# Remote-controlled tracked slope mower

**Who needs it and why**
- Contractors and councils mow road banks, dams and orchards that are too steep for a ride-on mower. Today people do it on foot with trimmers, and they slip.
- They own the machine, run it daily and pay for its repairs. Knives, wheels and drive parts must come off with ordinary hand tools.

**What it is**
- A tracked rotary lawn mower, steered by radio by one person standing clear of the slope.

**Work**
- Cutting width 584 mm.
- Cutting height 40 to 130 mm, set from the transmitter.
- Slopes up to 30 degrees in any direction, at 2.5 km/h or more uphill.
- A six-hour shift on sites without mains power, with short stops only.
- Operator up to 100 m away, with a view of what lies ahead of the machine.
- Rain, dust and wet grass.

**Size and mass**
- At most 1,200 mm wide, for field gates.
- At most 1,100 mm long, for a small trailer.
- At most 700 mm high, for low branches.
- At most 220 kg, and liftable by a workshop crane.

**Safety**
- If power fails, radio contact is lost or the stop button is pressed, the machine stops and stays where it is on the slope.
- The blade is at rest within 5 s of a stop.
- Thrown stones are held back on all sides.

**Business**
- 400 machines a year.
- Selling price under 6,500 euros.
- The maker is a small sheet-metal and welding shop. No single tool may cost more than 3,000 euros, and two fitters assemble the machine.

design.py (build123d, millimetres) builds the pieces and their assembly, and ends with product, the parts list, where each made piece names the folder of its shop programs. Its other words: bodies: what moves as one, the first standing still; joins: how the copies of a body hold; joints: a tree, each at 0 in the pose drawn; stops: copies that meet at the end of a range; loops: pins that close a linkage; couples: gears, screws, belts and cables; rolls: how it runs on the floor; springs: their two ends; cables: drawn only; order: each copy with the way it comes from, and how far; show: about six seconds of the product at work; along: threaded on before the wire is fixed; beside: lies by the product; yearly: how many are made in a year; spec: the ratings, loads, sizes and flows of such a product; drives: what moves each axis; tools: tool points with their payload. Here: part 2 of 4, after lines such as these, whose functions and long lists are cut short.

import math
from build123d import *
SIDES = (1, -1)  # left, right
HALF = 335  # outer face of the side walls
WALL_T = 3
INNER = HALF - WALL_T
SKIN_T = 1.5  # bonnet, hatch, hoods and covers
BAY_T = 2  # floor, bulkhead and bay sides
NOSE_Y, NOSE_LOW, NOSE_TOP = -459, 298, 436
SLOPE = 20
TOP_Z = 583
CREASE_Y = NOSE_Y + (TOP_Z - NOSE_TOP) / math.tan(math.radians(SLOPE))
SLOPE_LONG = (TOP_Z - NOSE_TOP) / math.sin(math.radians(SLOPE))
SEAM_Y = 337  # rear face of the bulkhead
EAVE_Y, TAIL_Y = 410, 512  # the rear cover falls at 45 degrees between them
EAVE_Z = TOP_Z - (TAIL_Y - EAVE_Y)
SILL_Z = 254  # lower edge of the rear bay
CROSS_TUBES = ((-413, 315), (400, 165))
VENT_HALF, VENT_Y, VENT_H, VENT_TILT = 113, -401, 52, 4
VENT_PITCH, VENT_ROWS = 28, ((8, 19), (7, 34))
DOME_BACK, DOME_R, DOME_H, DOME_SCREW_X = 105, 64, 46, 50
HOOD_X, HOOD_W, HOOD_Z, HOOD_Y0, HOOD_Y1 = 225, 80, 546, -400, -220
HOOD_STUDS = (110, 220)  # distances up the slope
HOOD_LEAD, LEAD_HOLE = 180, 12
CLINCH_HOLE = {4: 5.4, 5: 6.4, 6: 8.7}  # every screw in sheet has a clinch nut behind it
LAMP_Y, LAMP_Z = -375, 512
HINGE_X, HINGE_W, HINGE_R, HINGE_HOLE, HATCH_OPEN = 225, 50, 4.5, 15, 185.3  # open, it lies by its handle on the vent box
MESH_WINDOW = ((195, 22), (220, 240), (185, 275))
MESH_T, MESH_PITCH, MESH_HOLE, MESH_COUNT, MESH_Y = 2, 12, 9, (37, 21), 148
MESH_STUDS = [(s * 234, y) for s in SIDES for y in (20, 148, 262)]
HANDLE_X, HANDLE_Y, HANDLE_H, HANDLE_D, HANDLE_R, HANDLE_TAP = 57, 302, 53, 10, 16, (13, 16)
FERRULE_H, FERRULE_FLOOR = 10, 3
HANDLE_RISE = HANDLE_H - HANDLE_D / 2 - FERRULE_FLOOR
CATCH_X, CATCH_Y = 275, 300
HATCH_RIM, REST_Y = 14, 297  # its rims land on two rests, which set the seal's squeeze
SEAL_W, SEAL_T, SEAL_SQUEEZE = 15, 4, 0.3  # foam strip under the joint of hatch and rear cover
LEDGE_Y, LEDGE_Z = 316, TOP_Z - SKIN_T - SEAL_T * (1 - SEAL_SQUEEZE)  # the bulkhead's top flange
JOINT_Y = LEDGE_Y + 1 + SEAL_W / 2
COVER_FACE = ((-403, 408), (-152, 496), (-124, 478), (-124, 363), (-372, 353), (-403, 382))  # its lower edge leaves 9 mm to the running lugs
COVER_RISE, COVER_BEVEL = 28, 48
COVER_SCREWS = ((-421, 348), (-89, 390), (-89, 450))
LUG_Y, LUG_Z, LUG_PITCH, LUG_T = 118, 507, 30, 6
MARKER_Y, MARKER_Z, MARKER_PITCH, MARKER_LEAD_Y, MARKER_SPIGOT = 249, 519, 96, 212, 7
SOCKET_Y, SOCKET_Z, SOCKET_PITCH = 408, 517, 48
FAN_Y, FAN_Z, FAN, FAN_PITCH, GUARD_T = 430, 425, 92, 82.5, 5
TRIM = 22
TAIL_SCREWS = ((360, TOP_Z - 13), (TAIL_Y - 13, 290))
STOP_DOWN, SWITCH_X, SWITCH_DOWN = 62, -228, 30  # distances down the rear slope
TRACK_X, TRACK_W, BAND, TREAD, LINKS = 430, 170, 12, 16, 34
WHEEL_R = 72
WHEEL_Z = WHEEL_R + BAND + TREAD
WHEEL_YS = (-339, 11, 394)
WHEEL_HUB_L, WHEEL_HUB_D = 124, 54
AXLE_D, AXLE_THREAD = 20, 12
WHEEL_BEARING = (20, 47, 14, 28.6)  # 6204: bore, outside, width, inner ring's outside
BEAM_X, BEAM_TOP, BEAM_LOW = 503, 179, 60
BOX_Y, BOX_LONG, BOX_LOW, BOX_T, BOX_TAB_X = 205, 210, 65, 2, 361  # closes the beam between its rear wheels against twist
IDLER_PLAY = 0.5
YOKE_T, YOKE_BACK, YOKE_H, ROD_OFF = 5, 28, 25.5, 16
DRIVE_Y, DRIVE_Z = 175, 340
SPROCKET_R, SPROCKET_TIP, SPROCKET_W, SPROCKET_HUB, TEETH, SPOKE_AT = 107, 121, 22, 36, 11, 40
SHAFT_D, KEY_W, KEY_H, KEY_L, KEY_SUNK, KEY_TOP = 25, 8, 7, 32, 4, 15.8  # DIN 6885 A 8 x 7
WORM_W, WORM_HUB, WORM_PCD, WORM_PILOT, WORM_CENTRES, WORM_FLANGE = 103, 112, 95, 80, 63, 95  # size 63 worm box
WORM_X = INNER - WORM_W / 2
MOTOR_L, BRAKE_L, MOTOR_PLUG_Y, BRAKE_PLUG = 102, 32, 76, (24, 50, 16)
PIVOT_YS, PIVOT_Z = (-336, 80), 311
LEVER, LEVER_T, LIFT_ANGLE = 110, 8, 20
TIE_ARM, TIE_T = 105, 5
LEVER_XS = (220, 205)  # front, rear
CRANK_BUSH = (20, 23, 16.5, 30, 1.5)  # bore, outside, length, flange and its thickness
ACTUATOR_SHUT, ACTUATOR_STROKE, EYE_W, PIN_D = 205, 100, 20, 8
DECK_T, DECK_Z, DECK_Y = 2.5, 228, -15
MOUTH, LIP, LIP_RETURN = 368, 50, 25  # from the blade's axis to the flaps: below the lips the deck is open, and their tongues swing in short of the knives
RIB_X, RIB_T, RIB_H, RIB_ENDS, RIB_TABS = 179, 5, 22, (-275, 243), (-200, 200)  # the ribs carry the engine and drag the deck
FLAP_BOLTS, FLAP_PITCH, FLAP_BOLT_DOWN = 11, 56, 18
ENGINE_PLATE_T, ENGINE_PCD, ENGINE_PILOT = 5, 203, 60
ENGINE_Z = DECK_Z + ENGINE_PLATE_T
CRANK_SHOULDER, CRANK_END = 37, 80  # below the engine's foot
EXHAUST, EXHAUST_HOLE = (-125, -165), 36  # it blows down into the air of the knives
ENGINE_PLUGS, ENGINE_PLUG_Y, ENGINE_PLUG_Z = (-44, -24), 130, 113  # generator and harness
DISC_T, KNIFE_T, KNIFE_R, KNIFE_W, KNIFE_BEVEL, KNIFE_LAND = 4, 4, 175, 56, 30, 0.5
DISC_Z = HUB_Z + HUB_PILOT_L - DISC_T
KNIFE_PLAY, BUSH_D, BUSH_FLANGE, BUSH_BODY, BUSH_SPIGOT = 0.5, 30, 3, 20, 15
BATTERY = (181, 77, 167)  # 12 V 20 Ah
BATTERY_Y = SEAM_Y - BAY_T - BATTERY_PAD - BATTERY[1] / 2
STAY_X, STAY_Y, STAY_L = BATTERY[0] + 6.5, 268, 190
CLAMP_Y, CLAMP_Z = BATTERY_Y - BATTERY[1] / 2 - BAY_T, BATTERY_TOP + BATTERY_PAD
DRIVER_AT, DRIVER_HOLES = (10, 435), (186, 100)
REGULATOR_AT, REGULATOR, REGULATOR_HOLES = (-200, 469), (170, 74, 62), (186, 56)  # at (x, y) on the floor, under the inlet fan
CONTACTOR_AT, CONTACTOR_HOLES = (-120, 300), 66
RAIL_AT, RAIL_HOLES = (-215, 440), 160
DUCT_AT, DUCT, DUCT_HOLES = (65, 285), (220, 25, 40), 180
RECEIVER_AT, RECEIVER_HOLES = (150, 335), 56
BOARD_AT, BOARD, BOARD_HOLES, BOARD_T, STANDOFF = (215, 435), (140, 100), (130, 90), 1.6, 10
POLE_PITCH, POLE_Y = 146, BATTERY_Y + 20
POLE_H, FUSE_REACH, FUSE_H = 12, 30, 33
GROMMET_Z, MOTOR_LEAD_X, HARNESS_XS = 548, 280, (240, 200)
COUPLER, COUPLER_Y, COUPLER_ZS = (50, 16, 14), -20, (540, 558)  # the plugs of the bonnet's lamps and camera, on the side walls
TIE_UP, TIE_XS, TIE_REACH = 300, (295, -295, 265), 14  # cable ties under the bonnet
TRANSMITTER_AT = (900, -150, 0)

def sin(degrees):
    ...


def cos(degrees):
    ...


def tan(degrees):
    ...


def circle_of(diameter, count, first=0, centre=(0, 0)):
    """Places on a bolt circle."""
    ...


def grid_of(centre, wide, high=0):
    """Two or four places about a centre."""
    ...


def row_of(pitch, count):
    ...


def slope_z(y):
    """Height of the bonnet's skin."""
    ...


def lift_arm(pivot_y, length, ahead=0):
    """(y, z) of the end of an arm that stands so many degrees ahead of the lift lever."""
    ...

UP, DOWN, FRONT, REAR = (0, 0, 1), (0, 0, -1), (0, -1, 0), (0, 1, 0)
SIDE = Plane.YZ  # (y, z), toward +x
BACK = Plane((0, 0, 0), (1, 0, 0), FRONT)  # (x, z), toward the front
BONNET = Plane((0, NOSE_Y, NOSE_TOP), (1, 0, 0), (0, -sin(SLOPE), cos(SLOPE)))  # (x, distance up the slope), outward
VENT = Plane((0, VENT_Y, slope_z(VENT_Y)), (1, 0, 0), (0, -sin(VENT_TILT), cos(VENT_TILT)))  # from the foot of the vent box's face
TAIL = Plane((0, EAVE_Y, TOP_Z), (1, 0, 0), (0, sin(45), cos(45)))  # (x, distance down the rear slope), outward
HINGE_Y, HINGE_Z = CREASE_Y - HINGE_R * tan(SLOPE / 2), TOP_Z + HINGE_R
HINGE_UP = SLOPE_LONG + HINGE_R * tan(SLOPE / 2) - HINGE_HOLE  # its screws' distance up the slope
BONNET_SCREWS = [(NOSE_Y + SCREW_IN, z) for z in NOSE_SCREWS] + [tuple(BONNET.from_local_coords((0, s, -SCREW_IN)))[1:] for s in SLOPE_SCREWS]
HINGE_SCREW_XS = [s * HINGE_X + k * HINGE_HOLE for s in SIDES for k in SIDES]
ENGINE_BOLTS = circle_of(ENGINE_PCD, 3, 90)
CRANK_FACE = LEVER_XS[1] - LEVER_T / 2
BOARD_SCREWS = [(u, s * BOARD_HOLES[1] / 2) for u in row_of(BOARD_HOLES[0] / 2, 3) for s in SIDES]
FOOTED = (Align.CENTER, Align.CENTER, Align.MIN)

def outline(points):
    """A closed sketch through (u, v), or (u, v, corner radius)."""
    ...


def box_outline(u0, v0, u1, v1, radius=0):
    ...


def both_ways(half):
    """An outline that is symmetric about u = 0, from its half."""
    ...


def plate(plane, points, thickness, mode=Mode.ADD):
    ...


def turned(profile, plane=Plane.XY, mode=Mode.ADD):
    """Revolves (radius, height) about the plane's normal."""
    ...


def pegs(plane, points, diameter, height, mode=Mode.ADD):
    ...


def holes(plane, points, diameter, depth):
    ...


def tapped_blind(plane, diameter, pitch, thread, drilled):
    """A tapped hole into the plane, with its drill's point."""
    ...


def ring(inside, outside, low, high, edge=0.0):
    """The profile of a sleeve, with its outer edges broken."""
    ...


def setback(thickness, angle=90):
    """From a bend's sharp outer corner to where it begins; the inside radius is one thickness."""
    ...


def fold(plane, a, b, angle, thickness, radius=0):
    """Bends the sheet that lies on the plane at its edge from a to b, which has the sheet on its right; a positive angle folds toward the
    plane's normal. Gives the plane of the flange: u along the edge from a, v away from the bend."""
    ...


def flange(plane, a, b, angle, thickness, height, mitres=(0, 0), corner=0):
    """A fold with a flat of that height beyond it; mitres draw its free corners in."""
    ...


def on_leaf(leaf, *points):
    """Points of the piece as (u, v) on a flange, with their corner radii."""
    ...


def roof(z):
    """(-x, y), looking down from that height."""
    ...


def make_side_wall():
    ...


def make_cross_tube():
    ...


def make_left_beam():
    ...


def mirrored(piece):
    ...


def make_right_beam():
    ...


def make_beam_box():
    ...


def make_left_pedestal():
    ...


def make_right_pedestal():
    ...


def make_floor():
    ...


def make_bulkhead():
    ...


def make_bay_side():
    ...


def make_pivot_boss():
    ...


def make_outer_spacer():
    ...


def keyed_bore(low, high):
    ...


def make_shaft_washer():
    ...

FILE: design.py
# Bodywork

def make_bonnet():
    t, skin = SKIN_T, Plane(BONNET.origin, (-1, 0, 0), -BONNET.z_dir)
    edge, low, high = INNER - setback(t), setback(t, 90 - SLOPE), SLOPE_LONG - 1 - setback(t)
    rim, nose = 24 - setback(t), NOSE_TOP - NOSE_LOW - low - setback(t)
    mitre = rim * tan(45 - SLOPE / 2)
    with BuildPart() as bonnet:
        plate(skin, box_outline(-edge, low, edge, high), t)
        flange(skin, (edge, high - 1), (edge, low + 1), 90, t, rim, (0, mitre))
        flange(skin, (-edge, low + 1), (-edge, high - 1), 90, t, rim, (mitre, 0))
        flange(skin, (1 - edge, high), (edge - 1, high), 90, t, 14, corner=2)
        face = flange(skin, (edge, low), (-edge, low), 90 - SLOPE, t, nose)
        flange(face, (0, 1), (0, nose - 1), 90, t, rim, (mitre, 0))
        flange(face, (2 * edge, nose - 1), (2 * edge, 1), 90, t, rim, (0, mitre))
        flange(face, (1, nose), (2 * edge - 1, nose), 90, t, 14, corner=2)
        for x in (INNER - t, -INNER):
            holes(SIDE.offset(x), BONNET_SCREWS, CLINCH_HOLE[6], t)
        plate(skin, box_outline(18 - VENT_HALF, 78, VENT_HALF - 18, 190, 10), t, Mode.SUBTRACT)  # air way under the vent box
        holes(skin, [(x, HINGE_UP) for x in HINGE_SCREW_XS], CLINCH_HOLE[5], t)
        holes(skin, [(s * HOOD_X, up) for s in SIDES for up in HOOD_STUDS], 5.5, t)
        holes(skin, grid_of((0, HOOD_LEAD), 2 * HOOD_X), LEAD_HOLE, t)
    return bonnet.part


def make_vent_box():
    t, face, rise = SKIN_T, Plane((0, 0, 0), (-1, 0, 0), REAR), tan(SLOPE - VENT_TILT)
    edge, low, high, end = VENT_HALF - setback(t), setback(t) * rise, VENT_H - setback(t), (VENT_H - t) / rise
    with BuildPart() as box:  # about the foot of its face
        plate(face, box_outline(-edge, low, edge, high), t)
        top = fold(face, (-edge, high), (edge, high), 90, t)
        long = end - setback(t)
        plate(top, [(0, 0), (2 * edge, 0), (2 * edge, 3), (2 * edge + 1.5, 4.5), (2 * edge + 1.5, long), (-1.5, long), (-1.5, 4.5), (0, 3)], t)
        for s in SIDES:
            a, b = (s * edge, high - 2), (s * edge, low)
            cheek = fold(face, *((a, b) if s > 0 else (b, a)), 90, t)
            x, y, short, eave = -s * VENT_HALF, setback(t), end - 8, VENT_H - t - 0.2
            plate(cheek, on_leaf(cheek, (x, y, low), (x, short, short * rise), (x, short, eave), (x, y + 6, eave), (x, y + 3, high - 2), (x, y, high - 2)), t)
        with BuildSketch(face):
            with Locations(*[(x, z) for count, z in VENT_ROWS for x in row_of(VENT_PITCH, count)]):
                RegularPolygon(6.5, 6, rotation=30)
        extrude(amount=t, mode=Mode.SUBTRACT)
        holes(roof(VENT_H), grid_of((0, DOME_BACK), 2 * DOME_SCREW_X), CLINCH_HOLE[4], t)
        holes(roof(VENT_H), [(0, DOME_BACK)], LEAD_HOLE, t)
    return box.part


def make_lamp_hood():
    t, top, edge = SKIN_T, roof(HOOD_Z), HOOD_W / 2 - setback(SKIN_T)
    visor, back, high = HOOD_Y0 - 9, HOOD_Y1 - setback(t), HOOD_Z - setback(t)
    with BuildPart() as hood:
        plate(top, box_outline(-edge, visor, edge, back), t)
        flange(top, (1 - edge, back), (edge - 1, back), 90, t, high - slope_z(HOOD_Y1) - 2)
        for s in SIDES:
            a, b, x = (s * edge, back - 1), (s * edge, visor), -s * HOOD_W / 2
            cheek = fold(top, *((a, b) if s > 0 else (b, a)), 90, t)
            shape = [(visor, high), (HOOD_Y0, high - 9), (HOOD_Y0, slope_z(HOOD_Y0)), (HOOD_Y1, slope_z(HOOD_Y1)), (HOOD_Y1, high - 3), (back - 1, high)]
            plate(cheek, on_leaf(cheek, *[(x, *p) for p in shape]), t)
        holes(SIDE.offset(-HOOD_W / 2), [(LAMP_Y, LAMP_Z)], 5.5, HOOD_W)
    return hood.part


def make_hood_foot():
    w, low, high = HOOD_W / 2 - SKIN_T, (HOOD_Y0 - NOSE_Y) / cos(SLOPE) + 1, (HOOD_Y1 - NOSE_Y) / cos(SLOPE) - 4
    with BuildPart() as foot:  # y is the distance up the slope
        plate(Plane.XY, both_ways([(15, low + 26, 3), (15, low, 2), (w, low), (w, high)]), SKIN_T)
        holes(Plane.XY, [(0, up) for up in HOOD_STUDS], 5, SKIN_T)
        holes(Plane.XY, [(0, HOOD_LEAD)], LEAD_HOLE + 10, SKIN_T)
    return foot.part


def make_hatch():
    t, top, edge = SKIN_T, roof(TOP_Z), INNER - 1.5 - setback(SKIN_T)
    front, rear, under = CREASE_Y + 1 + setback(t, 90 + SLOPE), JOINT_Y - 0.5, Plane.XY.offset(TOP_Z - SKIN_T)
    with BuildPart() as hatch:
        plate(top, box_outline(-edge, front, edge, rear), t)
        flange(top, (edge, rear), (edge, front + 1), 90, t, HATCH_RIM - setback(t), (14, 14))
        flange(top, (-edge, front + 1), (-edge, rear), 90, t, HATCH_RIM - setback(t), (14, 14))
        flange(top, (edge - 2, front), (2 - edge, front), 90 + SLOPE, t, 14, corner=2)  # stiffens the strip ahead of the mesh
        plate(under, both_ways([(*p, 4) for p in MESH_WINDOW]), t, Mode.SUBTRACT)
        holes(under, [(x, HINGE_Y + HINGE_HOLE) for x in HINGE_SCREW_XS], CLINCH_HOLE[5], t)
        holes(under, MESH_STUDS, 4, t)
        holes(under, grid_of((0, HANDLE_Y), 2 * HANDLE_X), 6.6, t)
        holes(under, grid_of((0, CATCH_Y), 2 * CATCH_X), 16.3, t)
    return hatch.part


def make_mesh():
    square = outline(box_outline(-MESH_HOLE / 2, -MESH_HOLE / 2, MESH_HOLE / 2, MESH_HOLE / 2)).outer_wire()
    perforation = [place * square for place in GridLocations(MESH_PITCH, MESH_PITCH, *MESH_COUNT)]
    stud_holes = [Pos(x, y - MESH_Y) * Wire.make_circle(2.25) for x, y in MESH_STUDS]
    with BuildPart() as mesh:
        extrude(Face(outline(box_outline(-244, -138, 244, 138, 5)).outer_wire(), perforation + stud_holes), amount=MESH_T, dir=UP, clean=False)
    return mesh.part


def make_handle():
    with BuildPart() as handle:  # z = 0 at its ends
        with BuildLine(Plane.XZ) as path:
            FilletPolyline((-HANDLE_X, 0), (-HANDLE_X, HANDLE_RISE), (HANDLE_X, HANDLE_RISE), (HANDLE_X, 0), radius=HANDLE_R)
        with BuildSketch():
            with Locations((-HANDLE_X, 0)):
                Circle(HANDLE_D / 2)
        sweep(path=path.line)
        for s in SIDES:
            tapped_blind(Plane((s * HANDLE_X, 0, 0)), 6, 1, *HANDLE_TAP)
    return handle.part


def make_handle_foot():
    r = HANDLE_D / 2 + 0.1
    with BuildPart() as foot:
        turned([(3.3, 0), (11, 0), (11, 2.5), (10.5, 3), (7.5, 3), (7.5, FERRULE_H - 1), (6.5, FERRULE_H), (r, FERRULE_H), (r, FERRULE_FLOOR), (3.3, FERRULE_FLOOR)])
    return foot.part


def make_left_cover():
    t, bevel = SKIN_T, COVER_BEVEL
    face = Plane((HALF + COVER_RISE, 0, 0), (0, -1, 0), (-1, 0, 0))
    corners = [Vector(-y, z) for y, z in reversed(COVER_FACE)]
    drop = COVER_RISE - 2 * t * (1 - cos(bevel))
    ears = {0: (17, (6, 24)), 2: (20, (6, 6))}  # the facets that end in a screw tab, with its width and its mitres
    with BuildPart() as cover:
        plate(face, [tuple(c)[:2] for c in corners], t)
        for k, a in enumerate(corners):
            before, b, after = corners[k - 1], corners[(k + 1) % 6], corners[(k + 2) % 6]
            way = (b - a).normalized()
            long = (drop - (t + t * (1 - cos(bevel)) if k in ears else t * cos(bevel) + 0.2)) / sin(bevel)
            spread = [long * cos(bevel) * tan(way.get_angle(other) / 2) for other in (a - before, after - b)]
            facet = flange(face, tuple(a + way * 0.5)[:2], tuple(b - way * 0.5)[:2], bevel, t, long, (-spread[0], -spread[1]))
            if k in ears:
                tab_from, tab_to = (0.5 - spread[0], (b - a).length - 1.5 + spread[1])
                flange(facet, (tab_from, long), (tab_to, long), -bevel, t, *ears[k], 4)
        holes(SIDE.offset(HALF), COVER_SCREWS, 5.5, t)
    return cover.part


def make_right_cover():
    return mirrored(make_left_cover())


def make_lifting_lug():
    w, knee = 29, 18
    with BuildPart() as lug:  # z = 0 on the wall, y up
        plate(Plane.XY, [(-w, -13, 8), (w, -13, 8), (w, knee), (-w, knee)], LUG_T)
        ear = fold(Plane.XY, (-w, knee), (w, knee), 30, LUG_T)
        plate(ear, [(0, 0), (2 * w, 0), (2 * w, 56, w - 1), (0, 56, w - 1)], LUG_T)
        holes(ear, [(w, 30)], 28, LUG_T)
        holes(Plane.XY, grid_of((0, 0), LUG_PITCH), 9, LUG_T)
    return lug.part


def make_rear_cover():
    t, skin = SKIN_T, Plane(TAIL.origin, (-1, 0, 0), -TAIL.z_dir)
    edge, low, rim = HALF + t - setback(t), setback(t, 45), TRIM - setback(t)
    high, mitre = (TAIL_Y - EAVE_Y) / cos(45) - low, rim * tan(22.5)
    with BuildPart() as cover:
        plate(skin, box_outline(-edge, low, edge, high), t)
        flange(skin, (edge, high - 1), (edge, low + 1), 90, t, rim, (mitre, mitre))
        flange(skin, (-edge, low + 1), (-edge, high - 1), 90, t, rim, (mitre, mitre))
        for a, b, long in (((edge, low), (-edge, low), EAVE_Y - SEAM_Y - 1 - low), ((-edge, high), (edge, high), EAVE_Z - SILL_Z - 1 - low)):
            leaf = flange(skin, a, b, 45, t, long)
            if a[1] == low:  # reaches forward onto the seal
                plate(leaf, box_outline(edge - INNER + t, long, edge + INNER - t, long + SEAM_Y + 0.5 - JOINT_Y), t)
            flange(leaf, (0, 1), (0, long), 90, t, rim, (mitre, 0), 3)
            flange(leaf, (2 * edge, long), (2 * edge, 1), 90, t, rim, (0, mitre), 3)
        for x in (HALF, -HALF - t):
            holes(SIDE.offset(x), TAIL_SCREWS, 5.5, t)
        holes(TAIL.offset(-t), [(0, STOP_DOWN)], 22.3, t)
        holes(TAIL.offset(-t), [(SWITCH_X, SWITCH_DOWN)], 30.5, t)
    return cover.part


def make_battery_clamp():
    top, front = roof(BAY_T), CLAMP_Y + setback(BAY_T) - STAY_Y
    with BuildPart() as clamp:  # z = 0 on its pads
        plate(top, [(-STAY_X - 12, front), (STAY_X + 12, front), (STAY_X + 12, 14, 3), (-STAY_X - 12, 14, 3)], BAY_T)
        flange(top, (STAY_X + 12, front), (-STAY_X - 12, front), 90, BAY_T, 27, corner=3)
        holes(top, grid_of((0, 0), 2 * STAY_X), 6.6, BAY_T)
    return clamp.part


def make_control_board():
    with BuildPart() as board:
        plate(Plane.XY, box_outline(-BOARD[0] / 2, -BOARD[1] / 2, BOARD[0] / 2, BOARD[1] / 2), BOARD_T)
        holes(Plane.XY, BOARD_SCREWS, 3.2, BOARD_T)
    return board.part


# Standard parts

PITCH = {3: 0.5, 4: 0.7, 5: 0.8, 6: 1, 8: 1.25, 10: 1.5, 12: 1.75}
FLATS = {4: 7, 5: 8, 6: 10, 8: 13, 10: 16, 12: 18}
WELD_NUT_H = 5


def shank(d, length):
    tip = min(0.6, 0.12 * d)
    turned([(0, 0), (d / 2, 0), (d / 2, tip - length), (d / 2 - tip, -length), (0, -length)])


def hexagon(flats, low, high, mode=Mode.ADD):
    plate(Plane.XY.offset(low), circle_of(flats / cos(30), 6), high - low, mode)


def hex_head(flats, high):
    r, corner = flats / 2, flats / 2 / cos(30) + 0.01
    hexagon(flats, 0, high)
    turned([(0, 0), (r - 0.05, 0), (corner, 0.06 * flats), (corner, high - 0.06 * flats), (r - 0.05, high), (0, high)], mode=Mode.INTERSECT)


def make_hex_bolt(d, length):
    with BuildPart() as bolt:  # ISO 4017
        hex_head(FLATS[d], {6: 4, 8: 5.3, 10: 6.4}[d])
        shank(d, length)
    return bolt.part


def make_flange_bolt(d, length):
    flats, high, across, edge = {6: (10, 6.6, 14.2, 1.1), 12: (16, 11.5, 26.6, 1.8)}[d]
    with BuildPart() as bolt:  # DIN 6921
        hex_head(flats, high)
        turned([(0, 0), (across / 2, 0), (across / 2, edge), (flats / 2 - 0.2, edge + 0.22 * (across - flats)), (0, edge)])
        shank(d, length)
    return bolt.part


def make_cap_screw(d, length):
    r, key = {6: (5, 5), 8: (6.5, 6), 10: (8, 8)}[d]
    with BuildPart() as screw:  # ISO 4762
        turned([(0, 0), (r, 0), (r, 0.9 * d), (r - 0.09 * d, d), (0, d)])
        hexagon(key, 0.45 * d, d, Mode.SUBTRACT)
        shank(d, length)
    return screw.part


def make_button_screw(d, length):
    r, high, key = {4: (3.8, 2.2, 2.5), 5: (4.75, 2.75, 3), 6: (5.25, 3.3, 4)}[d]
    with BuildPart() as screw:  # ISO 7380
        turned([(0, 0), (r, 0), (r, 0.15 * high), (0.8 * r, 0.75 * high, 0.6 * r), (0.47 * r, high), (0, high)])
        hexagon(key, 0.4 * high, high, Mode.SUBTRACT)
        shank(d, length)
    return screw.part


def make_countersunk_screw(length):
    with BuildPart() as screw:  # ISO 10642 M5
        turned([(0, 0), (5.6, 0), (2.5, -3.1), (2.5, 0.5 - length), (2, -length), (0, -length)])
        hexagon(3, -1.9, 0, Mode.SUBTRACT)
    return screw.part


def make_pan_screw(d, length):
    r, high = {3: (2.8, 2.4), 4: (4, 3.1)}[d]
    with BuildPart() as screw:  # ISO 7045
        turned([(0, 0), (r, 0), (r, high, 0.5 * high), (0, high)])
        with Locations((0, 0, high)):
            for turn in (0, 90):
                Box(d, 0.2 * d, high, rotation=(0, 0, turn), mode=Mode.SUBTRACT)
        shank(d, length)
    return screw.part


def make_nut(d, locking=False):
    high, collar = {4: (3.2, 5), 5: (4.7, 6.2), 6: (5.2, 7), 8: (6.8, 9.2), 10: (8.4, 11.4), 12: (10.8, 14.4)}[d]
    with BuildPart() as nut:  # ISO 4032, or ISO 7040 with its nylon collar
        hex_head(FLATS[d], high)
        if locking:
            turned([(0, high), (0.47 * FLATS[d], high), (0.4 * FLATS[d], collar), (0, collar)])
        holes(Plane.XY, [(0, 0)], d, collar)
    return nut.part


def make_ring(inside, outside, high, edge=0.0):
    """A washer, a bearing's ring, or a rod."""
    with BuildPart() as piece:
        turned(ring(inside, outside, 0, high, edge))
    return piece.part


def make_threaded_rod(d, length):
    with BuildPart() as rod:
        shank(d, length)
    return rod.part


def make_weld_nut():
    with BuildPart() as nut:  # DIN 929 M6
        hexagon(11, 0, WELD_NUT_H)
        pegs(roof(0), [(0, 0)], 7.9, 0.75)
        holes(Plane.XY.offset(-1), [(0, 0)], 6, WELD_NUT_H + 1)
    return nut.part


def make_clinch_nut(d):
    (across, high), neck = {4: (7.9, 2), 5: (8.7, 2), 6: (11, 4)}[d], CLINCH_HOLE[d]
    with BuildPart() as nut:
        turned([(d / 2, -0.9), (neck / 2, -0.9), (neck / 2, 0), (across / 2, 0), (across / 2, high), (d / 2, high)])
    return nut.part

def make_stud(d, length):
    with BuildPart() as stud:
        turned([(0, 0), (d / 2, 0), (d / 2, length - 0.12 * d), (0.38 * d, length), (0, length)])
    return stud.part


def make_e_clip(groove):
    across, thick = {6: (12, 0.7), 9: (18.5, 1.1)}[groove]
    with BuildPart() as clip:  # DIN 6799
        turned(ring(groove, across, 0, thick))
        plate(Plane.XY, box_outline(0, -0.43 * groove, across, 0.43 * groove), thick, Mode.SUBTRACT)
    return clip.part


def make_circlip(shaft):
    r, back, lug, gap = {20: (9.5, 2.6, 4, 3.6), 25: (11.95, 3, 4.4, 4.2)}[shaft]
    with BuildPart() as clip:  # DIN 471, 1.2 thick
        with BuildSketch():
            with Locations((0, 0.2 * back)):
                Circle(r + 0.8 * back)
            with Locations(*grid_of((0, -0.6 * r), gap + 4)):
                Rectangle(4, r + lug, align=(Align.CENTER, Align.MAX))
            Circle(r + lug, mode=Mode.INTERSECT)
            Circle(r, mode=Mode.SUBTRACT)
            Rectangle(gap, r + 2 * lug, align=(Align.CENTER, Align.MAX), mode=Mode.SUBTRACT)
            with Locations(*grid_of((0, 2.6 - r - lug), gap + 4)):
                Circle(1, mode=Mode.SUBTRACT)
        extrude(amount=1.2)
    return clip.part


def make_clevis_pin(grip, d=PIN_D):
    r, (head, root, groove, end) = d / 2, {8: (6, 3, 0.75, 3.7), 12: (8.5, 4.5, 1.15, 4.5)}[d]
    with BuildPart() as pin:
        turned([(0, 2.5), (head - 0.5, 2.5), (head, 2), (head, 0), (r, 0), (r, -grip), (root, -grip), (root, -grip - groove), (r, -grip - groove), (r, 0.7 - grip - end), (r - 0.7, -grip - end), (0, -grip - end)])
    return pin.part


def make_key():
    with BuildPart() as key:
        with BuildSketch():
            SlotOverall(KEY_L, KEY_W)
        extrude(amount=KEY_H)
    return key.part


def make_shoulder_screw():
    with BuildPart() as screw:  # ISO 7379 12 x 20
        turned([(0, 28), (8.3, 28), (9, 27.3), (9, 20), (5.64, 20), (5.64, 18), (5.99, 18), (5.99, 0.4), (5.6, 0), (3.95, 0), (3.95, -3), (5, -3), (5, -15.1), (4.1, -16), (0, -16)])
        hexagon(6, 23.1, 28, Mode.SUBTRACT)
    return screw.part


def make_pivot_bush():
    with BuildPart() as bush:
        turned([(6.03, 1), (10, 1), (10, 0), (7, 0), (7, -13.2), (6.6, -14), (6.03, -14)])
    return bush.part


def make_crank_bush():
    bore, outside, long, rim, thick = CRANK_BUSH
    with BuildPart() as bush:
        turned([(bore / 2 + 0.02, thick), (rim / 2, thick), (rim / 2, 0), (outside / 2, 0), (outside / 2, thick + 1.2 - long), (outside / 2 - 0.7, thick - long), (bore / 2 + 0.02, thick - long)])
    return bush.part


def make_grommet(hole, panel):
    r = hole / 2
    with BuildPart() as grommet:
        turned([(r - 3, 2), (r + 3, 2, 0.8), (r + 3, 0), (r, 0), (r, -panel), (r + 3, -panel), (r + 3, -panel - 2, 0.8), (r - 3, -panel - 2)])
    return grommet.part


def make_bumper(across, high):
    with BuildPart() as bumper:
        turned([(0, 0), (across / 2, 0), (0.42 * across, -high), (0, -high)])
    return bumper.part


def make_bay_seal():
    with BuildPart() as strip:  # at its free thickness
        Box(2 * (INNER - 6), SEAL_W, SEAL_T, align=FOOTED)
    return strip.part


def make_cable_tie(reach, wide):
    with BuildPart() as tie:  # on its adhesive base; the cables run along y
        plate(Plane.XY, box_outline(-12.5, -12.5, 12.5, 12.5, 2), 3)
        plate(BACK.offset(-2), box_outline(-wide / 2 - 1.2, 2, wide / 2 + 1.2, reach + 1.2, 3), 4)
        plate(BACK.offset(-2), box_outline(-wide / 2, 4, wide / 2, reach, 1.8), 4, Mode.SUBTRACT)
    return tie.part


def make_coupler():
    long, wide, high = COUPLER
    with BuildPart() as pair:  # plug and socket, mated
        plate(Plane.XY, box_outline(-long / 2, -wide / 2, long / 2, wide / 2, 2), high)
        plate(Plane.XY.offset(high), box_outline(-12, -3, 8, 3), 3)  # latch
    return pair.part


def make_terminal_fuse():
    with BuildPart() as fuse:  # about the battery's pole
        plate(Plane.XY, box_outline(-10, -10, FUSE_REACH, 10, 3), 3)
        plate(Plane.XY, box_outline(FUSE_REACH - 11, -11, FUSE_REACH + 11, 11, 3), FUSE_H)
        holes(Plane.XY, [(0, 0)], 5.5, 3)
    return fuse.part


# Bought units

TRACK_WHEELS = [(WHEEL_YS[0], WHEEL_Z, WHEEL_R), (WHEEL_YS[2], WHEEL_Z, WHEEL_R), (DRIVE_Y, DRIVE_Z, SPROCKET_R)]


def track_turns():
    """The track's outward direction on the run that leaves each wheel."""
    pairs = zip(TRACK_WHEELS, TRACK_WHEELS[1:] + TRACK_WHEELS[:1])
    return [(math.degrees(math.atan2(b[1] - a[1], b[0] - a[0]) + math.asin((a[2] - b[2]) / math.dist(a[:2], b[:2]))) - 90) % 360 for a, b in pairs]


def round_wheel(wheel, angle, out):
    return wheel[0] + (wheel[2] + out) * cos(angle), wheel[1] + (wheel[2] + out) * sin(angle)


def track_loop(out):
    """The area inside the track, so far outside its running face."""
    turns = track_turns()
    with BuildSketch() as loop:
        with BuildLine():
            for k, wheel in enumerate(TRACK_WHEELS):
                wrap = (turns[k] - turns[k - 1]) % 360
                ThreePointArc(*[round_wheel(wheel, turns[k - 1] + part * wrap, out) for part in (0, 0.5, 1)])
                Line(round_wheel(wheel, turns[k], out), round_wheel(TRACK_WHEELS[(k + 1) % 3], turns[k], out))
        make_face()
    return loop.face()


def track_stations(phase, sink=0.0):
    """A plane on the running face at each link, facing outward; phase 0 is a sprocket hole, and one stands on top of the sprocket. Round a wheel it lies lower by sink."""
    turns, legs = track_turns(), []
    for k, wheel in enumerate(TRACK_WHEELS):
        legs.append((wheel, turns[k - 1], math.radians((turns[k] - turns[k - 1]) % 360) * (wheel[2] + BAND / 2), True))
        legs.append((wheel, turns[k], math.dist(round_wheel(wheel, turns[k], 0), round_wheel(TRACK_WHEELS[(k + 1) % 3], turns[k], 0)), False))
    whole = sum(leg[2] for leg in legs)
    crown = sum(leg[2] for leg in legs[:4]) + math.radians(90 - turns[1]) * (SPROCKET_R + BAND / 2)
    for link in range(LINKS):
        run = (crown + (link + phase) * whole / LINKS) % whole
        for wheel, angle, long, curved in legs:
            if run < long:
                break
            run -= long
        angle += math.degrees(run / (wheel[2] + BAND / 2)) * curved
        y, z = round_wheel(wheel, angle, -sink * curved)
        run *= not curved
        yield Plane((0, y - run * sin(angle), z + run * cos(angle)), (1, 0, 0), (0, cos(angle), sin(angle)))


def make_track():
    def lug(g):
        return [(20 - g, -5 - g), (52 - g / 3, -5 - g), (66 - g / 3, -15 - g), (78 + g, -15 - g), (78 + g, g - 5), (68 + g / 3, g - 5), (54 + g / 3, 5 + g),
                (46 + g, 5 + g), (46 + g, 22 + g), (35 - g, 22 + g), (35 - g, 5 + g), (20 - g, 5 + g)]

    with BuildPart() as tread:
        loft([Plane.XY.offset(BAND / 2) * outline(lug(6.5)), Plane.XY.offset(BAND + TREAD) * outline(lug(0))], ruled=True)
    with BuildPart() as pad:  # on the middle rib, over each pocket
        loft([Plane.XY.offset(z) * outline(box_outline(-u, -v, u, v)) for z, u, v in ((BAND, 15, 22), (BAND + 8, 11, 18))], ruled=True)
    with BuildPart() as guides:
        for s in SIDES:
            loft([Plane.XY.offset(z) * outline(box_outline(s * 21.5 - w, -v, s * 21.5 + w, v)) for z, w, v in ((2, 7, 14), (-20, 3.5, 4))], ruled=True)
    with BuildPart() as pockets:  # for the sprocket's teeth, closed outside by the middle rib
        with Locations(*[p.location * Pos(0, 0, BAND / 2 + 2) for p in track_stations(0)]):
            Box(SPROCKET_W + 4, 36, 2 * BAND)
        extrude(SIDE * track_loop(SPROCKET_TIP - SPROCKET_R + 0.5), amount=TRACK_W / 2, both=True, mode=Mode.INTERSECT)
    with BuildPart() as track:
        extrude(SIDE * track_loop(BAND), amount=TRACK_W / 2, both=True)
        extrude(SIDE * track_loop(BAND + 4), amount=24, both=True)
        extrude(SIDE * track_loop(0), amount=TRACK_W / 2, both=True, mode=Mode.SUBTRACT)
        add([*[p.location * tread.part for p in track_stations(0.25, 2.5)], *[p.location * Rot(0, 0, 180) * tread.part for p in track_stations(0.75, 2.5)],
             *[p.location * guides.part for p in track_stations(0.5)], *[p.location * pad.part for p in track_stations(0, 1.5)]])
        add(pockets.part, mode=Mode.SUBTRACT)
    return track.part


def make_worm_box():
    half, face = WORM_W / 2, SIDE.offset(-WORM_W / 2)
    with BuildPart() as box:  # about its output; the worm stands behind it
        plate(SIDE.offset(4 - half), box_outline(-72, -72, WORM_CENTRES + 39, 72, 14), WORM_W - 8)
        for x in (4 - half, half - 14):
            for z in row_of(26, 5):
                plate(SIDE.offset(x), box_outline(WORM_CENTRES + 2, z - 8, WORM_CENTRES + 32, z + 8, 3), 10, Mode.SUBTRACT)  # pockets between the ribs
        pegs(face, [(0, 0)], 112, WORM_W)
        pegs(face.offset(-WALL_T), [(0, 0)], WORM_PILOT, WORM_W + 2 * WALL_T)
        turned([(0, 72), (34, 72), (34, WORM_FLANGE - 9), (48, WORM_FLANGE - 9), (48, WORM_FLANGE), (0, WORM_FLANGE)], Plane((0, WORM_CENTRES, 0)))
        holes(SIDE.offset(-WORM_HUB / 2), [(0, 0)], 40.2, WORM_HUB)
        for x in (-half, half - 16):
            holes(SIDE.offset(x), circle_of(WORM_PCD, 4, 45), 8, 16)
    return box.part


def make_worm_output():
    with BuildPart() as sleeve:
        Cylinder(20, WORM_HUB)
        keyed_bore(-WORM_HUB / 2, WORM_HUB / 2)
    return sleeve.part


def make_track_motor():
    lead = GROMMET_Z - DRIVE_Z - WORM_FLANGE
    with BuildPart() as motor:
        turned([(0, 0), (48, 0), (48, 10), (41, 10), (41, MOTOR_L - 12), (48, MOTOR_L - 12), (48, MOTOR_L, 4), (0, MOTOR_L)])
        with PolarLocations(44, 20):
            with Locations((0, 0, 10)):
                Box(8, 3, MOTOR_L - 22, align=FOOTED)  # fins
        plate(Plane.XY.offset(MOTOR_L - 12), box_outline(-14, 39, 14, 58, 3), 36)  # socket for the phases and the Hall sensors
        pegs(Plane((0, 58, lead), z_dir=REAR), [(0, 0)], 22, MOTOR_PLUG_Y - 58)  # its keyed plug
    return motor.part


def make_motor_brake():
    x, y, z = BRAKE_PLUG
    with BuildPart() as brake:  # springs close it on the motor's shaft, its coil opens it
        turned([(0, 0), (38, 0), (38, BRAKE_L, 3), (0, BRAKE_L)])
        pegs(Plane((x, y, z), z_dir=FRONT), [(0, 0)], 10, 30)  # keyed plug
    return brake.part


def make_actuator_case():
    with BuildPart() as case:  # about the rear pin, which runs along y; the rod points to +z
        with BuildSketch(Plane.XY.offset(14)):
            with Locations((-19, 0)):
                SlotCenterToCenter(38, 44)
        extrude(amount=30)
        fillet(case.edges().group_by(Axis.Z)[0] + case.edges().group_by(Axis.Z)[-1], 2.5)
        turned([(0, 44), (16.5, 44), (16.5, 173), (18, 173), (18, 187), (0, 187)])
        plate(BACK.offset(-EYE_W / 2), [(-10, 14), (-10, -10, 9), (10, -10, 9), (10, 14)], EYE_W)
        pegs(Plane.XY.offset(44), [(-38, 0)], 34, 58)  # motor
        pegs(Plane.XY.offset(3), [(-38, 0)], 10, 11)  # cable gland
        holes(BACK.offset(-EYE_W / 2), [(0, 0)], PIN_D + 0.2, EYE_W)
        holes(Plane.XY.offset(42), [(0, 0)], EYE_W + 0.2, ACTUATOR_SHUT)
    return case.part


def make_actuator_rod():
    with BuildPart() as rod:  # about the front pin
        turned(ring(0, EYE_W, 44 - ACTUATOR_SHUT, 10, 2))
        holes(BACK.offset(-EYE_W / 2), [(0, 0)], PIN_D + 0.2, EYE_W)
    return rod.part


def make_engine_block():
    barrel = Plane((0, 0, 72), (1, 0, 0), FRONT)
    with BuildPart() as block:  # about the crankshaft, z = 0 on its foot; the cylinder points forward
        turned([(0, 2 - CRANK_SHOULDER), (24, 2 - CRANK_SHOULDER), (ENGINE_PILOT / 2, -6), (ENGINE_PILOT / 2, 0), (114, 0), (114, 18), (92, 24, 8), (88, 128, 12), (60, 135), (112, 135), (112, 172), (0, 172)])  # sump, crankcase, generator
        pegs(barrel, [(0, 0)], 84, 170)
        for y in range(100, 170, 10):
            plate(barrel.offset(y), box_outline(-56, -50, 56, 50, 14), 3)  # fins
        plate(barrel.offset(170), box_outline(-54, -48, 54, 48, 12), 32)  # head
        plate(barrel.offset(202), box_outline(-38, -40, 38, 40, 12), 22)  # valve cover
        pegs(SIDE.offset(-75), [(-180, 72)], 28, 150)  # exhaust and inlet ports
        pegs(Plane.XY.offset(45), [(-98, 62)], 58, 90)  # starter motor
        pegs(Plane.XY.offset(18), [(96, -30)], 24, 70)  # oil filler
        plate(Plane.XY.offset(135), box_outline(-58, 95, -14, 145, 4), 32)  # sockets of generator and harness
        for x, diameter in zip(ENGINE_PLUGS, (22, 14)):
            pegs(Plane.XY.offset(ENGINE_PLUG_Z), [(x, ENGINE_PLUG_Y)], diameter, 135 - ENGINE_PLUG_Z)  # their keyed plugs
        holes(Plane.XY.offset(-CRANK_SHOULDER), [(0, 0)], 30.2, CRANK_SHOULDER + 120)
        holes(Plane.XY, ENGINE_BOLTS, 8, 18)
    return block.part


def make_flywheel_brake():
    with BuildPart() as brake:  # a spring presses its shoe on the flywheel's rim, a solenoid holds it off
        plate(Plane.XY.offset(135), box_outline(-14, 85, 60, 145, 6), 34)
        holes(Plane.XY.offset(135), [(0, 0)], 224, 34)
        pegs(Plane.XY.offset(85), [(30, 126)], 34, 50)
    return brake.part


def make_engine_cowl():
    with BuildPart() as cowl:
        turned([(0, 172), (130, 172), (130, 232, 22), (90, 242), (82, 272, 14), (0, 272)])
        plate(SIDE.offset(-70), [(-100, 172), (-120, 172), (-120, 126), (-200, 126), (-200, 180, 20), (-100, 222)], 140)
        with PolarLocations(52, 18):
            with Locations((0, 0, 272)):
                Box(32, 6, 10, mode=Mode.SUBTRACT)  # air slots of the recoil starter
        pegs(SIDE.offset(-125), [(0, 256)], 10, 45)
        pegs(Plane((-125, 35, 256), z_dir=FRONT), [(0, 0)], 18, 70)  # pull handle
    return cowl.part


def make_fuel_tank():
    with BuildPart() as tank:
        plate(Plane.XY.offset(140), box_outline(75, -50, 182, 122, 28), 100)
        fillet(tank.edges().group_by(Axis.Z)[-1], 12)
        holes(Plane.XY.offset(140), [(0, 0)], 260, 100)
        pegs(Plane.XY.offset(240), [(142, 72)], 52, 22)  # filler cap
    return tank.part


def make_silencer():
    with BuildPart() as silencer:  # with its heat shield
        plate(SIDE.offset(-165), box_outline(-215, 28, -100, 122, 24), 90)
        turned([(9.5, 28), (11, 28), (11, -14), (14, -17), (14, -36), (12.5, -36), (12.5, -18), (9.5, -15)], Plane((*EXHAUST, 0)))  # tail pipe, with a spark arrester in its mouth
        holes(Plane.XY.offset(28), [EXHAUST], 19, 20)
        for z in (82, 94, 106):
            plate(SIDE.offset(-165), box_outline(-195, z - 3, -120, z + 3, 2), 2, Mode.SUBTRACT)
    return silencer.part


def make_air_cleaner():
    with BuildPart() as cleaner:  # over the carburettor
        plate(SIDE.offset(75), box_outline(-208, 38, -104, 150, 14), 85)
        fillet(cleaner.edges().group_by(Axis.X)[-1], 8)
    return cleaner.part


CRANK_KEY = 2 - CRANK_END + KEY_L / 2


def make_crankshaft():
    r = SHAFT_D / 2 - 0.01
    with BuildPart() as crank:
        turned([(0, -CRANK_END), (r - 1, -CRANK_END), (r, 1 - CRANK_END), (r, -CRANK_SHOULDER), (15, -CRANK_SHOULDER), (15, 119), (0, 119)])
        with BuildSketch(SIDE.offset(SHAFT_D / 2 - KEY_SUNK)):
            with Locations((0, CRANK_KEY)):
                SlotOverall(KEY_L, KEY_W, rotation=90)
        extrude(amount=KEY_SUNK, mode=Mode.SUBTRACT)
        holes(Plane.XY.offset(-CRANK_END), [(0, 0)], 10, 32)
    return crank.part


LAMP_FACE, LAMP_SCREWS = 16, grid_of((0, 0), 52, 44)


def make_lamp_body():
    w = HOOD_W / 2 - SKIN_T
    with BuildPart() as lamp:  # about its side screws, shining along +z
        plate(Plane.XY.offset(-26), box_outline(-33, -28, 33, 28, 6), 26 + LAMP_FACE)
        pegs(SIDE.offset(-w), [(0, 0)], 14, 2 * w)
        holes(Plane.XY.offset(LAMP_FACE - 6), [(0, 0)], 48, 6)
        holes(Plane.XY.offset(LAMP_FACE - 6), [(0, 0)], 52, 2)  # the bezel holds the reflector's rim
        holes(Plane.XY.offset(LAMP_FACE - 8), LAMP_SCREWS, 3, 8)
        for x in (-w, w - 11):
            holes(SIDE.offset(x), [(0, 0)], 5, 11)
    return lamp.part


def make_lamp_reflector():
    with BuildPart() as reflector:
        turned([(0, 0), (26, 0), (26, 2), (24, 2), (24, 7), (22, 7), (22, 4), (23, 4), (23, 2), (0, 2)])
    return reflector.part


def make_lamp_lens():
    with BuildPart() as lens:
        with BuildSketch(Plane.XZ):
            with BuildLine():
                Polyline((0, 19), (0, 2), (23, 2), (23, 4), (22, 4), (22, 7))
                RadiusArc((22, 7), (0, 19), -26.2)
            make_face()
        revolve(axis=Axis.Z)
    return lens.part


def make_camera():
    with BuildPart() as dome:
        with BuildSketch(Plane.XZ):
            with BuildLine():
                Polyline((0, DOME_H), (0, 0), (DOME_R, 0))
                Spline((DOME_R, 0), (0.72 * DOME_R, 0.7 * DOME_H), (0, DOME_H), tangents=((-0.05, 1), (-1, 0)))
            make_face()
        revolve(axis=Axis.Z)
        plate(BACK.offset(34), box_outline(-37, 10, 37, 32, 7), DOME_R, Mode.SUBTRACT)  # the window's recess
        pegs(roof(0), [(0, 0)], LEAD_HOLE - 0.4, 6)  # its lead leaves through a spigot
        holes(Plane.XY.offset(10), grid_of((0, 0), 2 * DOME_SCREW_X), 11, DOME_H)
        holes(Plane.XY, grid_of((0, 0), 2 * DOME_SCREW_X), 4.5, 10)
    return dome.part


def make_camera_window():
    with BuildPart() as window:
        plate(BACK.offset(34), box_outline(-31, 12, 31, 29, 5), 2)
    return window.part


def make_marker_lamp():
    with BuildPart() as lamp:
        plate(Plane.XY, box_outline(-55, -15, 55, 15, 11), 8)
        plate(Plane.XY.offset(8), box_outline(-42, -14, 42, 14, 5), 3)
        with Locations((0, 0, 9)):
            with GridLocations(13.5, 13, 6, 2):
                Sphere(5.5)
        pegs(Plane.XY.offset(-WALL_T - 1), [(MARKER_LEAD_Y - MARKER_Y, 0)], MARKER_SPIGOT - 0.4, WALL_T + 1)
        holes(Plane.XY, grid_of((0, 0), MARKER_PITCH), 4.5, 8)
    return lamp.part


def panel_mount(high, edge):
    with BuildPart() as unit:
        plate(Plane.XY, both_ways([(10, -18, 8), (31, -6, 4), (31, 6, 4), (10, 18, 8)]), 3)
        turned([(0, -24), (11.5, -24), (11.5, 0), (16, 0), (16, high, edge), (0, high)])
        holes(Plane.XY, grid_of((0, 0), SOCKET_PITCH), 4.5, 3)
    return unit.part


def make_charging_socket():
    return panel_mount(14, 2)


def make_antenna():
    return panel_mount(20, 12)


def make_fan():
    with BuildPart() as fan:
        plate(Plane.XY, box_outline(-FAN / 2, -FAN / 2, FAN / 2, FAN / 2, 5), 25)
        turned(ring(36, FAN - 3, 0, 25), mode=Mode.SUBTRACT)
        with PolarLocations(31, 7):
            with Locations((0, 0, 12)):
                Box(30, 22, 1.5, rotation=(40, 0, 0))
        holes(Plane.XY, grid_of((0, 0), FAN_PITCH, FAN_PITCH), 4.5, 25)
    return fan.part


def make_fan_guard():
    with BuildPart() as guard:  # y is up: its louvres fall outward and shed rain and spray
        plate(Plane.XY, box_outline(-49, -49, 49, 49, 4), GUARD_T)
        for v in row_of(8, 9):
            plate(SIDE.offset(-34), [(v, 0), (v + GUARD_T, 0), (v, GUARD_T), (v - GUARD_T, GUARD_T)], 68, Mode.SUBTRACT)
        holes(Plane.XY, grid_of((0, 0), FAN_PITCH, FAN_PITCH), 4.5, GUARD_T)
    return guard.part


def hinge_leaf(way):
    plate(Plane.XY.offset(-HINGE_R), box_outline(-HINGE_W / 2, way * (HINGE_R + 0.5), HINGE_W / 2, way * 23, 2), HINGE_R - 0.5)
    holes(Plane.XY.offset(-HINGE_R), grid_of((0, way * HINGE_HOLE), 2 * HINGE_HOLE), 5.5, HINGE_R)
    for place in grid_of((0, way * HINGE_HOLE), 2 * HINGE_HOLE):
        turned([(0, -0.5), (5.6, -0.5), (2.5, -3.6), (0, -3.6)], Plane((*place, 0)), Mode.SUBTRACT)


def make_fixed_leaf():
    with BuildPart() as leaf:
        hinge_leaf(-1)
        for x in (-HINGE_W / 2 + 2, 12):
            pegs(SIDE.offset(x), [(0, 0)], 2 * HINGE_R - 0.2, 11)
            plate(SIDE.offset(x), box_outline(-6, -HINGE_R, -1, -0.5), 11)
        pegs(SIDE.offset(-12), [(0, 0)], 4, 24)
    return leaf.part


def make_moving_leaf():
    with BuildPart() as leaf:
        hinge_leaf(1)
        pegs(SIDE.offset(-11.9), [(0, 0)], 2 * HINGE_R - 0.2, 23.8)
        plate(SIDE.offset(-11.9), box_outline(1, -HINGE_R, 6, -0.5), 23.8)
        holes(SIDE.offset(-12), [(0, 0)], 4.04, 24)
    return leaf.part


def make_catch_plate():
    with BuildPart() as catch:
        turned([(4.05, -14), (8, -14), (8, 0), (14, 0), (14, 2), (4.05, 2)])
    return catch.part


def make_catch_lever():
    with BuildPart() as lever:
        plate(Plane.XY.offset(2), box_outline(-78, -16, 20, 16, 4), 3)
        plate(Plane.XY.offset(5), box_outline(-76, -13, -54, 13, 4), 4)  # finger grip
        hexagon(7, 2, 5, Mode.SUBTRACT)
    return lever.part


def make_panel_nut(d, flats, high):
    with BuildPart() as nut:
        hexagon(flats, 0, high)
        holes(Plane.XY, [(0, 0)], d, high)
    return nut.part


def make_catch_spindle():
    with BuildPart() as spindle:
        turned([(0, -17.1), (3, -17.1), (3, -14.1), (4, -14.1), (4, 2), (0, 2)])
        hexagon(7, 2, 5)
        pegs(Plane.XY.offset(5), [(0, 0)], 12, 1.5)
    return spindle.part


def make_catch_cam():
    bite = LEDGE_Z - BAY_T - TOP_Z
    with BuildPart() as cam:
        plate(SIDE.offset(-8), [(-8, -17.1), (16, -17.1), (16, bite - 3), (28, bite - 3), (28, bite - 2), (23, bite), (13, bite), (13, -14.1), (-8, -14.1)], 16)
        for s in SIDES:  # ramps, which draw the hatch down on its seal
            plate(BACK.offset(-28), [(s * 8, bite - 2), (s * 8, bite), (s * 2, bite)], 15, Mode.SUBTRACT)
        holes(Plane.XY.offset(-18), [(0, 0)], 6, 4)
    return cam.part


def make_stop_body():
    with BuildPart() as body:  # for a 22.3 mm panel hole
        turned([(0, -13), (11, -13), (11, 0), (14.75, 0), (14.75, 11, 1.2), (9.2, 11), (9.2, 5), (0, 5)])
    return body.part


def make_stop_head():
    with BuildPart() as head:
        turned([(0, 10.2), (9.1, 10.2), (9.1, 20), (20, 20, 1.5), (20, 39, 9.5), (0, 39)])
    return head.part


def make_stop_contacts():
    with BuildPart() as contacts:
        plate(Plane.XY.offset(-19), box_outline(-14.75, -14.75, 14.75, 14.75, 2), 6)
        with GridLocations(10, 0, 2, 1):
            with Locations((0, 0, -33)):
                Box(9.7, 38, 28)
    return contacts.part


def make_main_switch():
    with BuildPart() as switch:  # z = 0 on the panel
        turned([(0, -34), (15, -34, 2), (15, 0), (19, 0), (19, 6, 1.5), (5.05, 6), (5.05, -3.9), (7.05, -3.9), (7.05, -6), (0, -6)])
        pegs(Plane.XY.offset(-46), grid_of((0, 0), 18), 8, 12)
    return switch.part


def make_switch_knob():
    with BuildPart() as knob:
        turned([(0, -6), (7, -6), (7, -4), (5, -4), (5, 6.5), (18, 6.5), (16, 30, 5), (0, 30)])
        holes(Plane.XY.offset(13), circle_of(38, 6), 9, 17)
    return knob.part


def make_battery():
    with BuildPart() as battery:
        plate(Plane.XY, box_outline(-BATTERY[0] / 2, -BATTERY[1] / 2, BATTERY[0] / 2, BATTERY[1] / 2, 4), BATTERY[2])
        fillet(battery.edges().group_by(Axis.Z)[-1], 3)
        pegs(Plane.XY.offset(BATTERY[2]), grid_of((0, POLE_Y - BATTERY_Y), POLE_PITCH), 14, POLE_H)
        holes(Plane.XY.offset(BATTERY[2] + 2), grid_of((0, POLE_Y - BATTERY_Y), POLE_PITCH), 5, POLE_H)
    return battery.part


def footed_case(wide, high, deep, screws):
    """A case on a flange, which four or two M4 screws hold."""
    reach = screws[0][0] + 7
    plate(Plane.XY, box_outline(-reach, -high / 2, reach, high / 2, 3), 3)
    plate(Plane.XY.offset(3), box_outline(-wide / 2, -high / 2, wide / 2, high / 2, 3), deep - 3)
    holes(Plane.XY, screws, 4.5, 3)


def make_motor_driver():
    with BuildPart() as driver:
        footed_case(170, 120, 58, grid_of((0, 0), *DRIVER_HOLES))
        for r in (14, 22, 30):
            turned(ring(2 * r - 5, 2 * r + 5, 54, 58), mode=Mode.SUBTRACT)  # fan grille
        for v in (60, -74):
            plate(Plane.XY.offset(14), box_outline(-75, v, 75, v + 14), 22)  # motor terminals above, supply and signals below
    return driver.part


def make_regulator():
    long, wide, high = REGULATOR
    with BuildPart() as regulator:
        footed_case(long, wide, high, grid_of((0, 0), *REGULATOR_HOLES))
        with Locations(*[(long / 4, v, high) for v in row_of(8, 9)]):
            Box(long / 2 + 20, 5, 2 * (high - 16), mode=Mode.SUBTRACT)  # fins
        for r in (12, 20, 28):
            turned(ring(2 * r - 5, 2 * r + 5, high - 4, high), Plane((-long / 4 - 5, 0, 0)), Mode.SUBTRACT)  # fan grille
    return regulator.part


def make_contactor():
    with BuildPart() as contactor:
        footed_case(48, 48, 52, grid_of((0, 0), CONTACTOR_HOLES))
        pegs(Plane.XY.offset(52), grid_of((0, 8), 26), 8, 14)
    return contactor.part


def make_receiver():
    with BuildPart() as receiver:
        footed_case(42, 28, 16, grid_of((0, 0), RECEIVER_HOLES))
    return receiver.part


def make_rail():
    half = [(12.5, 1), (12.5, 7.5), (17.5, 7.5), (17.5, 6.5), (13.5, 6.5), (13.5, 0)]
    with BuildPart() as rail:  # IEC 60715 TH 35 x 7.5
        plate(SIDE.offset(-RAIL_HOLES / 2 - 10), both_ways(half), RAIL_HOLES + 20)
        holes(Plane.XY, grid_of((0, 0), RAIL_HOLES), 4.5, 1)
    return rail.part


def make_wire_duct():
    long, wide, deep = DUCT
    with BuildPart() as duct:  # without its lid
        plate(SIDE.offset(-long / 2), both_ways([(wide / 2, 0), (wide / 2, deep), (wide / 2 - 1.5, deep), (wide / 2 - 1.5, 3)]), long)
        with Locations(*[(u, 0, deep) for u in row_of(20, 10)]):
            Box(8, wide, 2 * (deep - 10), mode=Mode.SUBTRACT)
        holes(Plane.XY, grid_of((0, 0), DUCT_HOLES), 4.5, 3)
    return duct.part


def rail_unit(wide, front):
    """Clips over the 35 mm rail."""
    plate(SIDE.offset(-wide / 2), both_ways([(17.5, 7.5), (17.5, 6.5), (16.7, 6.5), (18.5, 3), *front]), wide)


def make_breaker():
    with BuildPart() as breaker:
        rail_unit(36, [(40, 3), (40, 50), (22.5, 50), (22.5, 70)])
        plate(SIDE.offset(-15), [(0, 70), (10, 70), (14, 80), (8, 80)], 30)
    return breaker.part


def make_charge_block():
    with BuildPart() as block:
        rail_unit(36, [(40, 3), (40, 46), (24, 58)])
        for u in (-17, 1):
            plate(SIDE.offset(u), box_outline(-18, 58, 18, 63, 2), 16)  # fuse carriers
    return block.part


def make_terminal_block():
    with BuildPart() as block:
        rail_unit(66, [(26, 3), (26, 36), (14, 46)])
        holes(Plane.XY.offset(40), [(u, v) for u in row_of(11, 6) for v in (-8, 8)], 6, 6)
    return block.part



RADIO_H = 46
RADIO_STICKS, RADIO_TOGGLES = grid_of((0, -8), 160), [(s * u, 46) for s in SIDES for u in (32, 56, 80)]


def make_transmitter_case():
    with BuildPart() as case:
        plate(Plane.XY.offset(14), both_ways([(50, -72, 20), (85, -86, 20), (140, -62, 25), (147, 0, 150), (138, 58, 30), (80, 88, 20), (52, 72, 20)]), RADIO_H - 14)
        plate(Plane.XY, box_outline(-105, -60, 105, 60, 25), 14)
        for s in SIDES:
            plate(Plane.XY, [(s * u, v, r) for u, v, r in ((92, -70, 2), (126, -52, 14), (131, 0, 90), (124, 50, 18), (86, 72, 2), (116, 42, 20), (118, -44, 20))], RADIO_H, Mode.SUBTRACT)
    return case.part


def make_transmitter_panel():
    top = Plane.XY.offset(RADIO_H)
    with BuildPart() as panel:
        plate(top, both_ways([(108, -62, 20), (114, 26, 20), (98, 32, 2), (98, 56, 8), (40, 62, 20)]), 1.5)
        plate(top, box_outline(-38, -32, 38, 30, 4), 1.5, Mode.SUBTRACT)
        plate(top, box_outline(-23, -30, 23, 31), 3)  # screen
        pegs(top, [(s * 31, v) for s in SIDES for v in (-21, -4, 13)], 9, 4)
        plate(top, box_outline(-31, -22, 31, 14), 0.5)
        pegs(top, [(0, -48)], 20, 16)  # knob
        pegs(top, RADIO_STICKS, 54, 5)
        pegs(top, RADIO_STICKS, 10, 32)
        pegs(top, RADIO_TOGGLES, 11, 6)
        pegs(top, RADIO_TOGGLES, 4, 20)
    return panel.part


def make_transmitter_button(d, high):
    with BuildPart() as button:
        turned([(0, 0), (d / 2, 0), (d / 2, high, d / 5), (0, high)])
    return button.part


VIDEO = Plane((0, 88, 84), (1, 0, 0), (0, -cos(30), sin(30)))  # back of the video receiver, which leans away from the transmitter's stop button


def make_video_receiver():
    with BuildPart() as receiver:  # about the transmitter, with its foot on the far edge
        plate(VIDEO, box_outline(-64, 0, 64, 80, 6), 20)
        plate(VIDEO.offset(18), box_outline(-57, 8, 57, 73), 2, Mode.SUBTRACT)  # the screen's recess
        plate(SIDE.offset(-40), [(72, 18), (77, 18), (77, 60), (88, 93), (82, 95), (72, 62)], 80)
    return receiver.part


def make_video_screen():
    with BuildPart() as screen:
        plate(VIDEO.offset(18), box_outline(-56, 9, 56, 72), 2)
    return screen.part


# Assembly

def at(point, way=UP, across=None):
    """A place: the piece's z along way, its x along across."""
    return Location(Plane(point, x_dir=across, z_dir=way))


def out(s):
    return (s, 0, 0)


def sides(x, points, way=1, across=REAR):
    """Places at (y, z) on the left, then the right, x from the middle, facing outward (way = 1) or inward."""
    return [at((s * x, *p), out(s * way), across) for s in SIDES for p in points]


def seats(plane, points, high=0.0, way=1):
    """Places at (u, v) so high above a plane, facing away from it (way = 1) or back through it."""
    return [at(plane.from_local_coords((*p, high)), plane.z_dir * way, plane.x_dir) for p in points]


def bay(points, high=0.0, way=1):
    """Places at (x, z) on the bulkhead's rear face."""
    return [at((x, SEAM_Y + high, z), (0, way, 0), (-1, 0, 0)) for x, z in points]


def lift_place(x, pivot_y):
    return at((x, pivot_y, PIVOT_Z), out(1), (0, cos(LIFT_ANGLE), sin(LIFT_ANGLE)))


def round_blade(points, z, way=UP):
    return [at((x, DECK_Y + y, z), way, (1, 0, 0)) for x, y in points]


AXLES = [(y, WHEEL_Z) for y in WHEEL_YS]
DRIVE = [(DRIVE_Y, DRIVE_Z)]
PIVOTS = [(y, PIVOT_Z) for y in PIVOT_YS]
TIE_ENDS = [lift_arm(y, TIE_ARM, 90) for y in PIVOT_YS]
TIE_X = sum(LEVER_XS) / 2
FORK = EYE_W / 2 + 1  # from the actuator's middle to a cheek of its forks
YOKES = [(s * x, s * way) for s in SIDES for x, way in ((BEAM_X + IDLER_PLAY, 1), (INNER - IDLER_PLAY, -1))]  # seat on the idler axle, and the way it faces
ROD_XS = [x + way * ROD_OFF for x, way in YOKES]
BEARING_XS = (TRACK_X - WHEEL_HUB_L / 2, TRACK_X + WHEEL_HUB_L / 2 - WHEEL_BEARING[2])
KNIVES = circle_of(2 * KNIFE_R, 2)
KNIFE_Z = DISC_Z - KNIFE_PLAY - KNIFE_T  # under its root; it cuts KNIFE_DROP lower
EYE_X = RIB_X + RIB_T - WALL_T  # inner face of the bosses in the ribs
EYE_GRIP = CRANK_FACE + LEVER_T + 0.5 - EYE_X
MOTORS = [Pos(s * WORM_X, DRIVE_Y + WORM_CENTRES, DRIVE_Z + WORM_FLANGE) for s in SIDES]
STAYS, PAD_XS = grid_of((0, STAY_Y), 2 * STAY_X), row_of(BATTERY[0] / 2, 4)
HATCH = Plane.XY.offset(TOP_Z)
ENGINE = Pos(0, DECK_Y, ENGINE_Z)
CAMERA_SEAT = VENT.location * Pos(0, DOME_BACK, VENT_H)
RADIO = Pos(*TRANSMITTER_AT) * Rot(0, 0, 30)
LAMPS = [at((s * HOOD_X, LAMP_Y, LAMP_Z), FRONT, (1, 0, 0)) for s in SIDES]
STUDS_UNDER_HOODS = [(s * HOOD_X, up) for s in SIDES for up in HOOD_STUDS]
CATCHES = [(s * CATCH_X, CATCH_Y) for s in SIDES]


def flap_seats(deep, way=1):
    return [at((x, DECK_Y + s * (MOUTH + deep), DECK_Z - FLAP_BOLT_DOWN), (0, s * way, 0), (1, 0, 0)) for s in (-1, 1) for x in row_of(FLAP_PITCH, FLAP_BOLTS)]


def copies(piece, places):
    return [place * piece for place in places]


if __name__ == "__main__":
    wheel_inner_ring, wheel_outer_ring = make_ring(20, WHEEL_BEARING[3], 14), make_ring(WHEEL_BEARING[3] + 0.6, 47, 14, 0.3)
    wheel_bearing_seats = [at((s * x, *p), out(s), REAR) for s in SIDES for p in AXLES for x in BEARING_XS]
    key, shaft_washer, axle_bolt, m6_nut, m6_bolt = make_key(), make_shaft_washer(), make_flange_bolt(AXLE_THREAD, 25), make_nut(6, True), make_flange_bolt(6, 20)
    m4_clinch, m5_clinch, m6_clinch = make_clinch_nut(4), make_clinch_nut(5), make_clinch_nut(6)
    m4_nut, m4_screw, m5_screw, m3_screw, e_clip = make_nut(4, True), make_pan_screw(4, 8), make_button_screw(5, 10), make_pan_screw(3, 6), make_e_clip(6)

    boss, large_e_clip, small_tie, outer_spacer = make_pivot_boss(), make_e_clip(9), make_cable_tie(TIE_REACH, 6), make_outer_spacer()
    assembly = Compound(children=[
        *copies(make_side_wall(), [Pos(INNER, 0, 0), Pos(-HALF, 0, 0)]),  # Side wall
        *copies(make_cross_tube(), [Pos(0, *p) for p in CROSS_TUBES]),  # Cross tube
        make_floor(),  # Floor-1
        make_bulkhead(),  # Bulkhead-1
        *copies(make_bay_side(), [Pos(HALF - BAY_T, 0, 0), Pos(-HALF, 0, 0)]),  # Bay side
        make_left_beam(),  # Left beam-1
        make_right_beam(),  # Right beam-1
        *copies(make_beam_box(), [at((0, BOX_Y, 0), UP, out(s)) for s in SIDES]),  # Beam box
        make_left_pedestal(),  # Left pedestal-1
        make_right_pedestal(),  # Right pedestal-1
        *copies(m5_clinch, sides(INNER, COVER_SCREWS, -1)),  # Cover nut
        *copies(m4_clinch, sides(INNER, grid_of((MARKER_Y, MARKER_Z), MARKER_PITCH), -1)),  # Marker nut
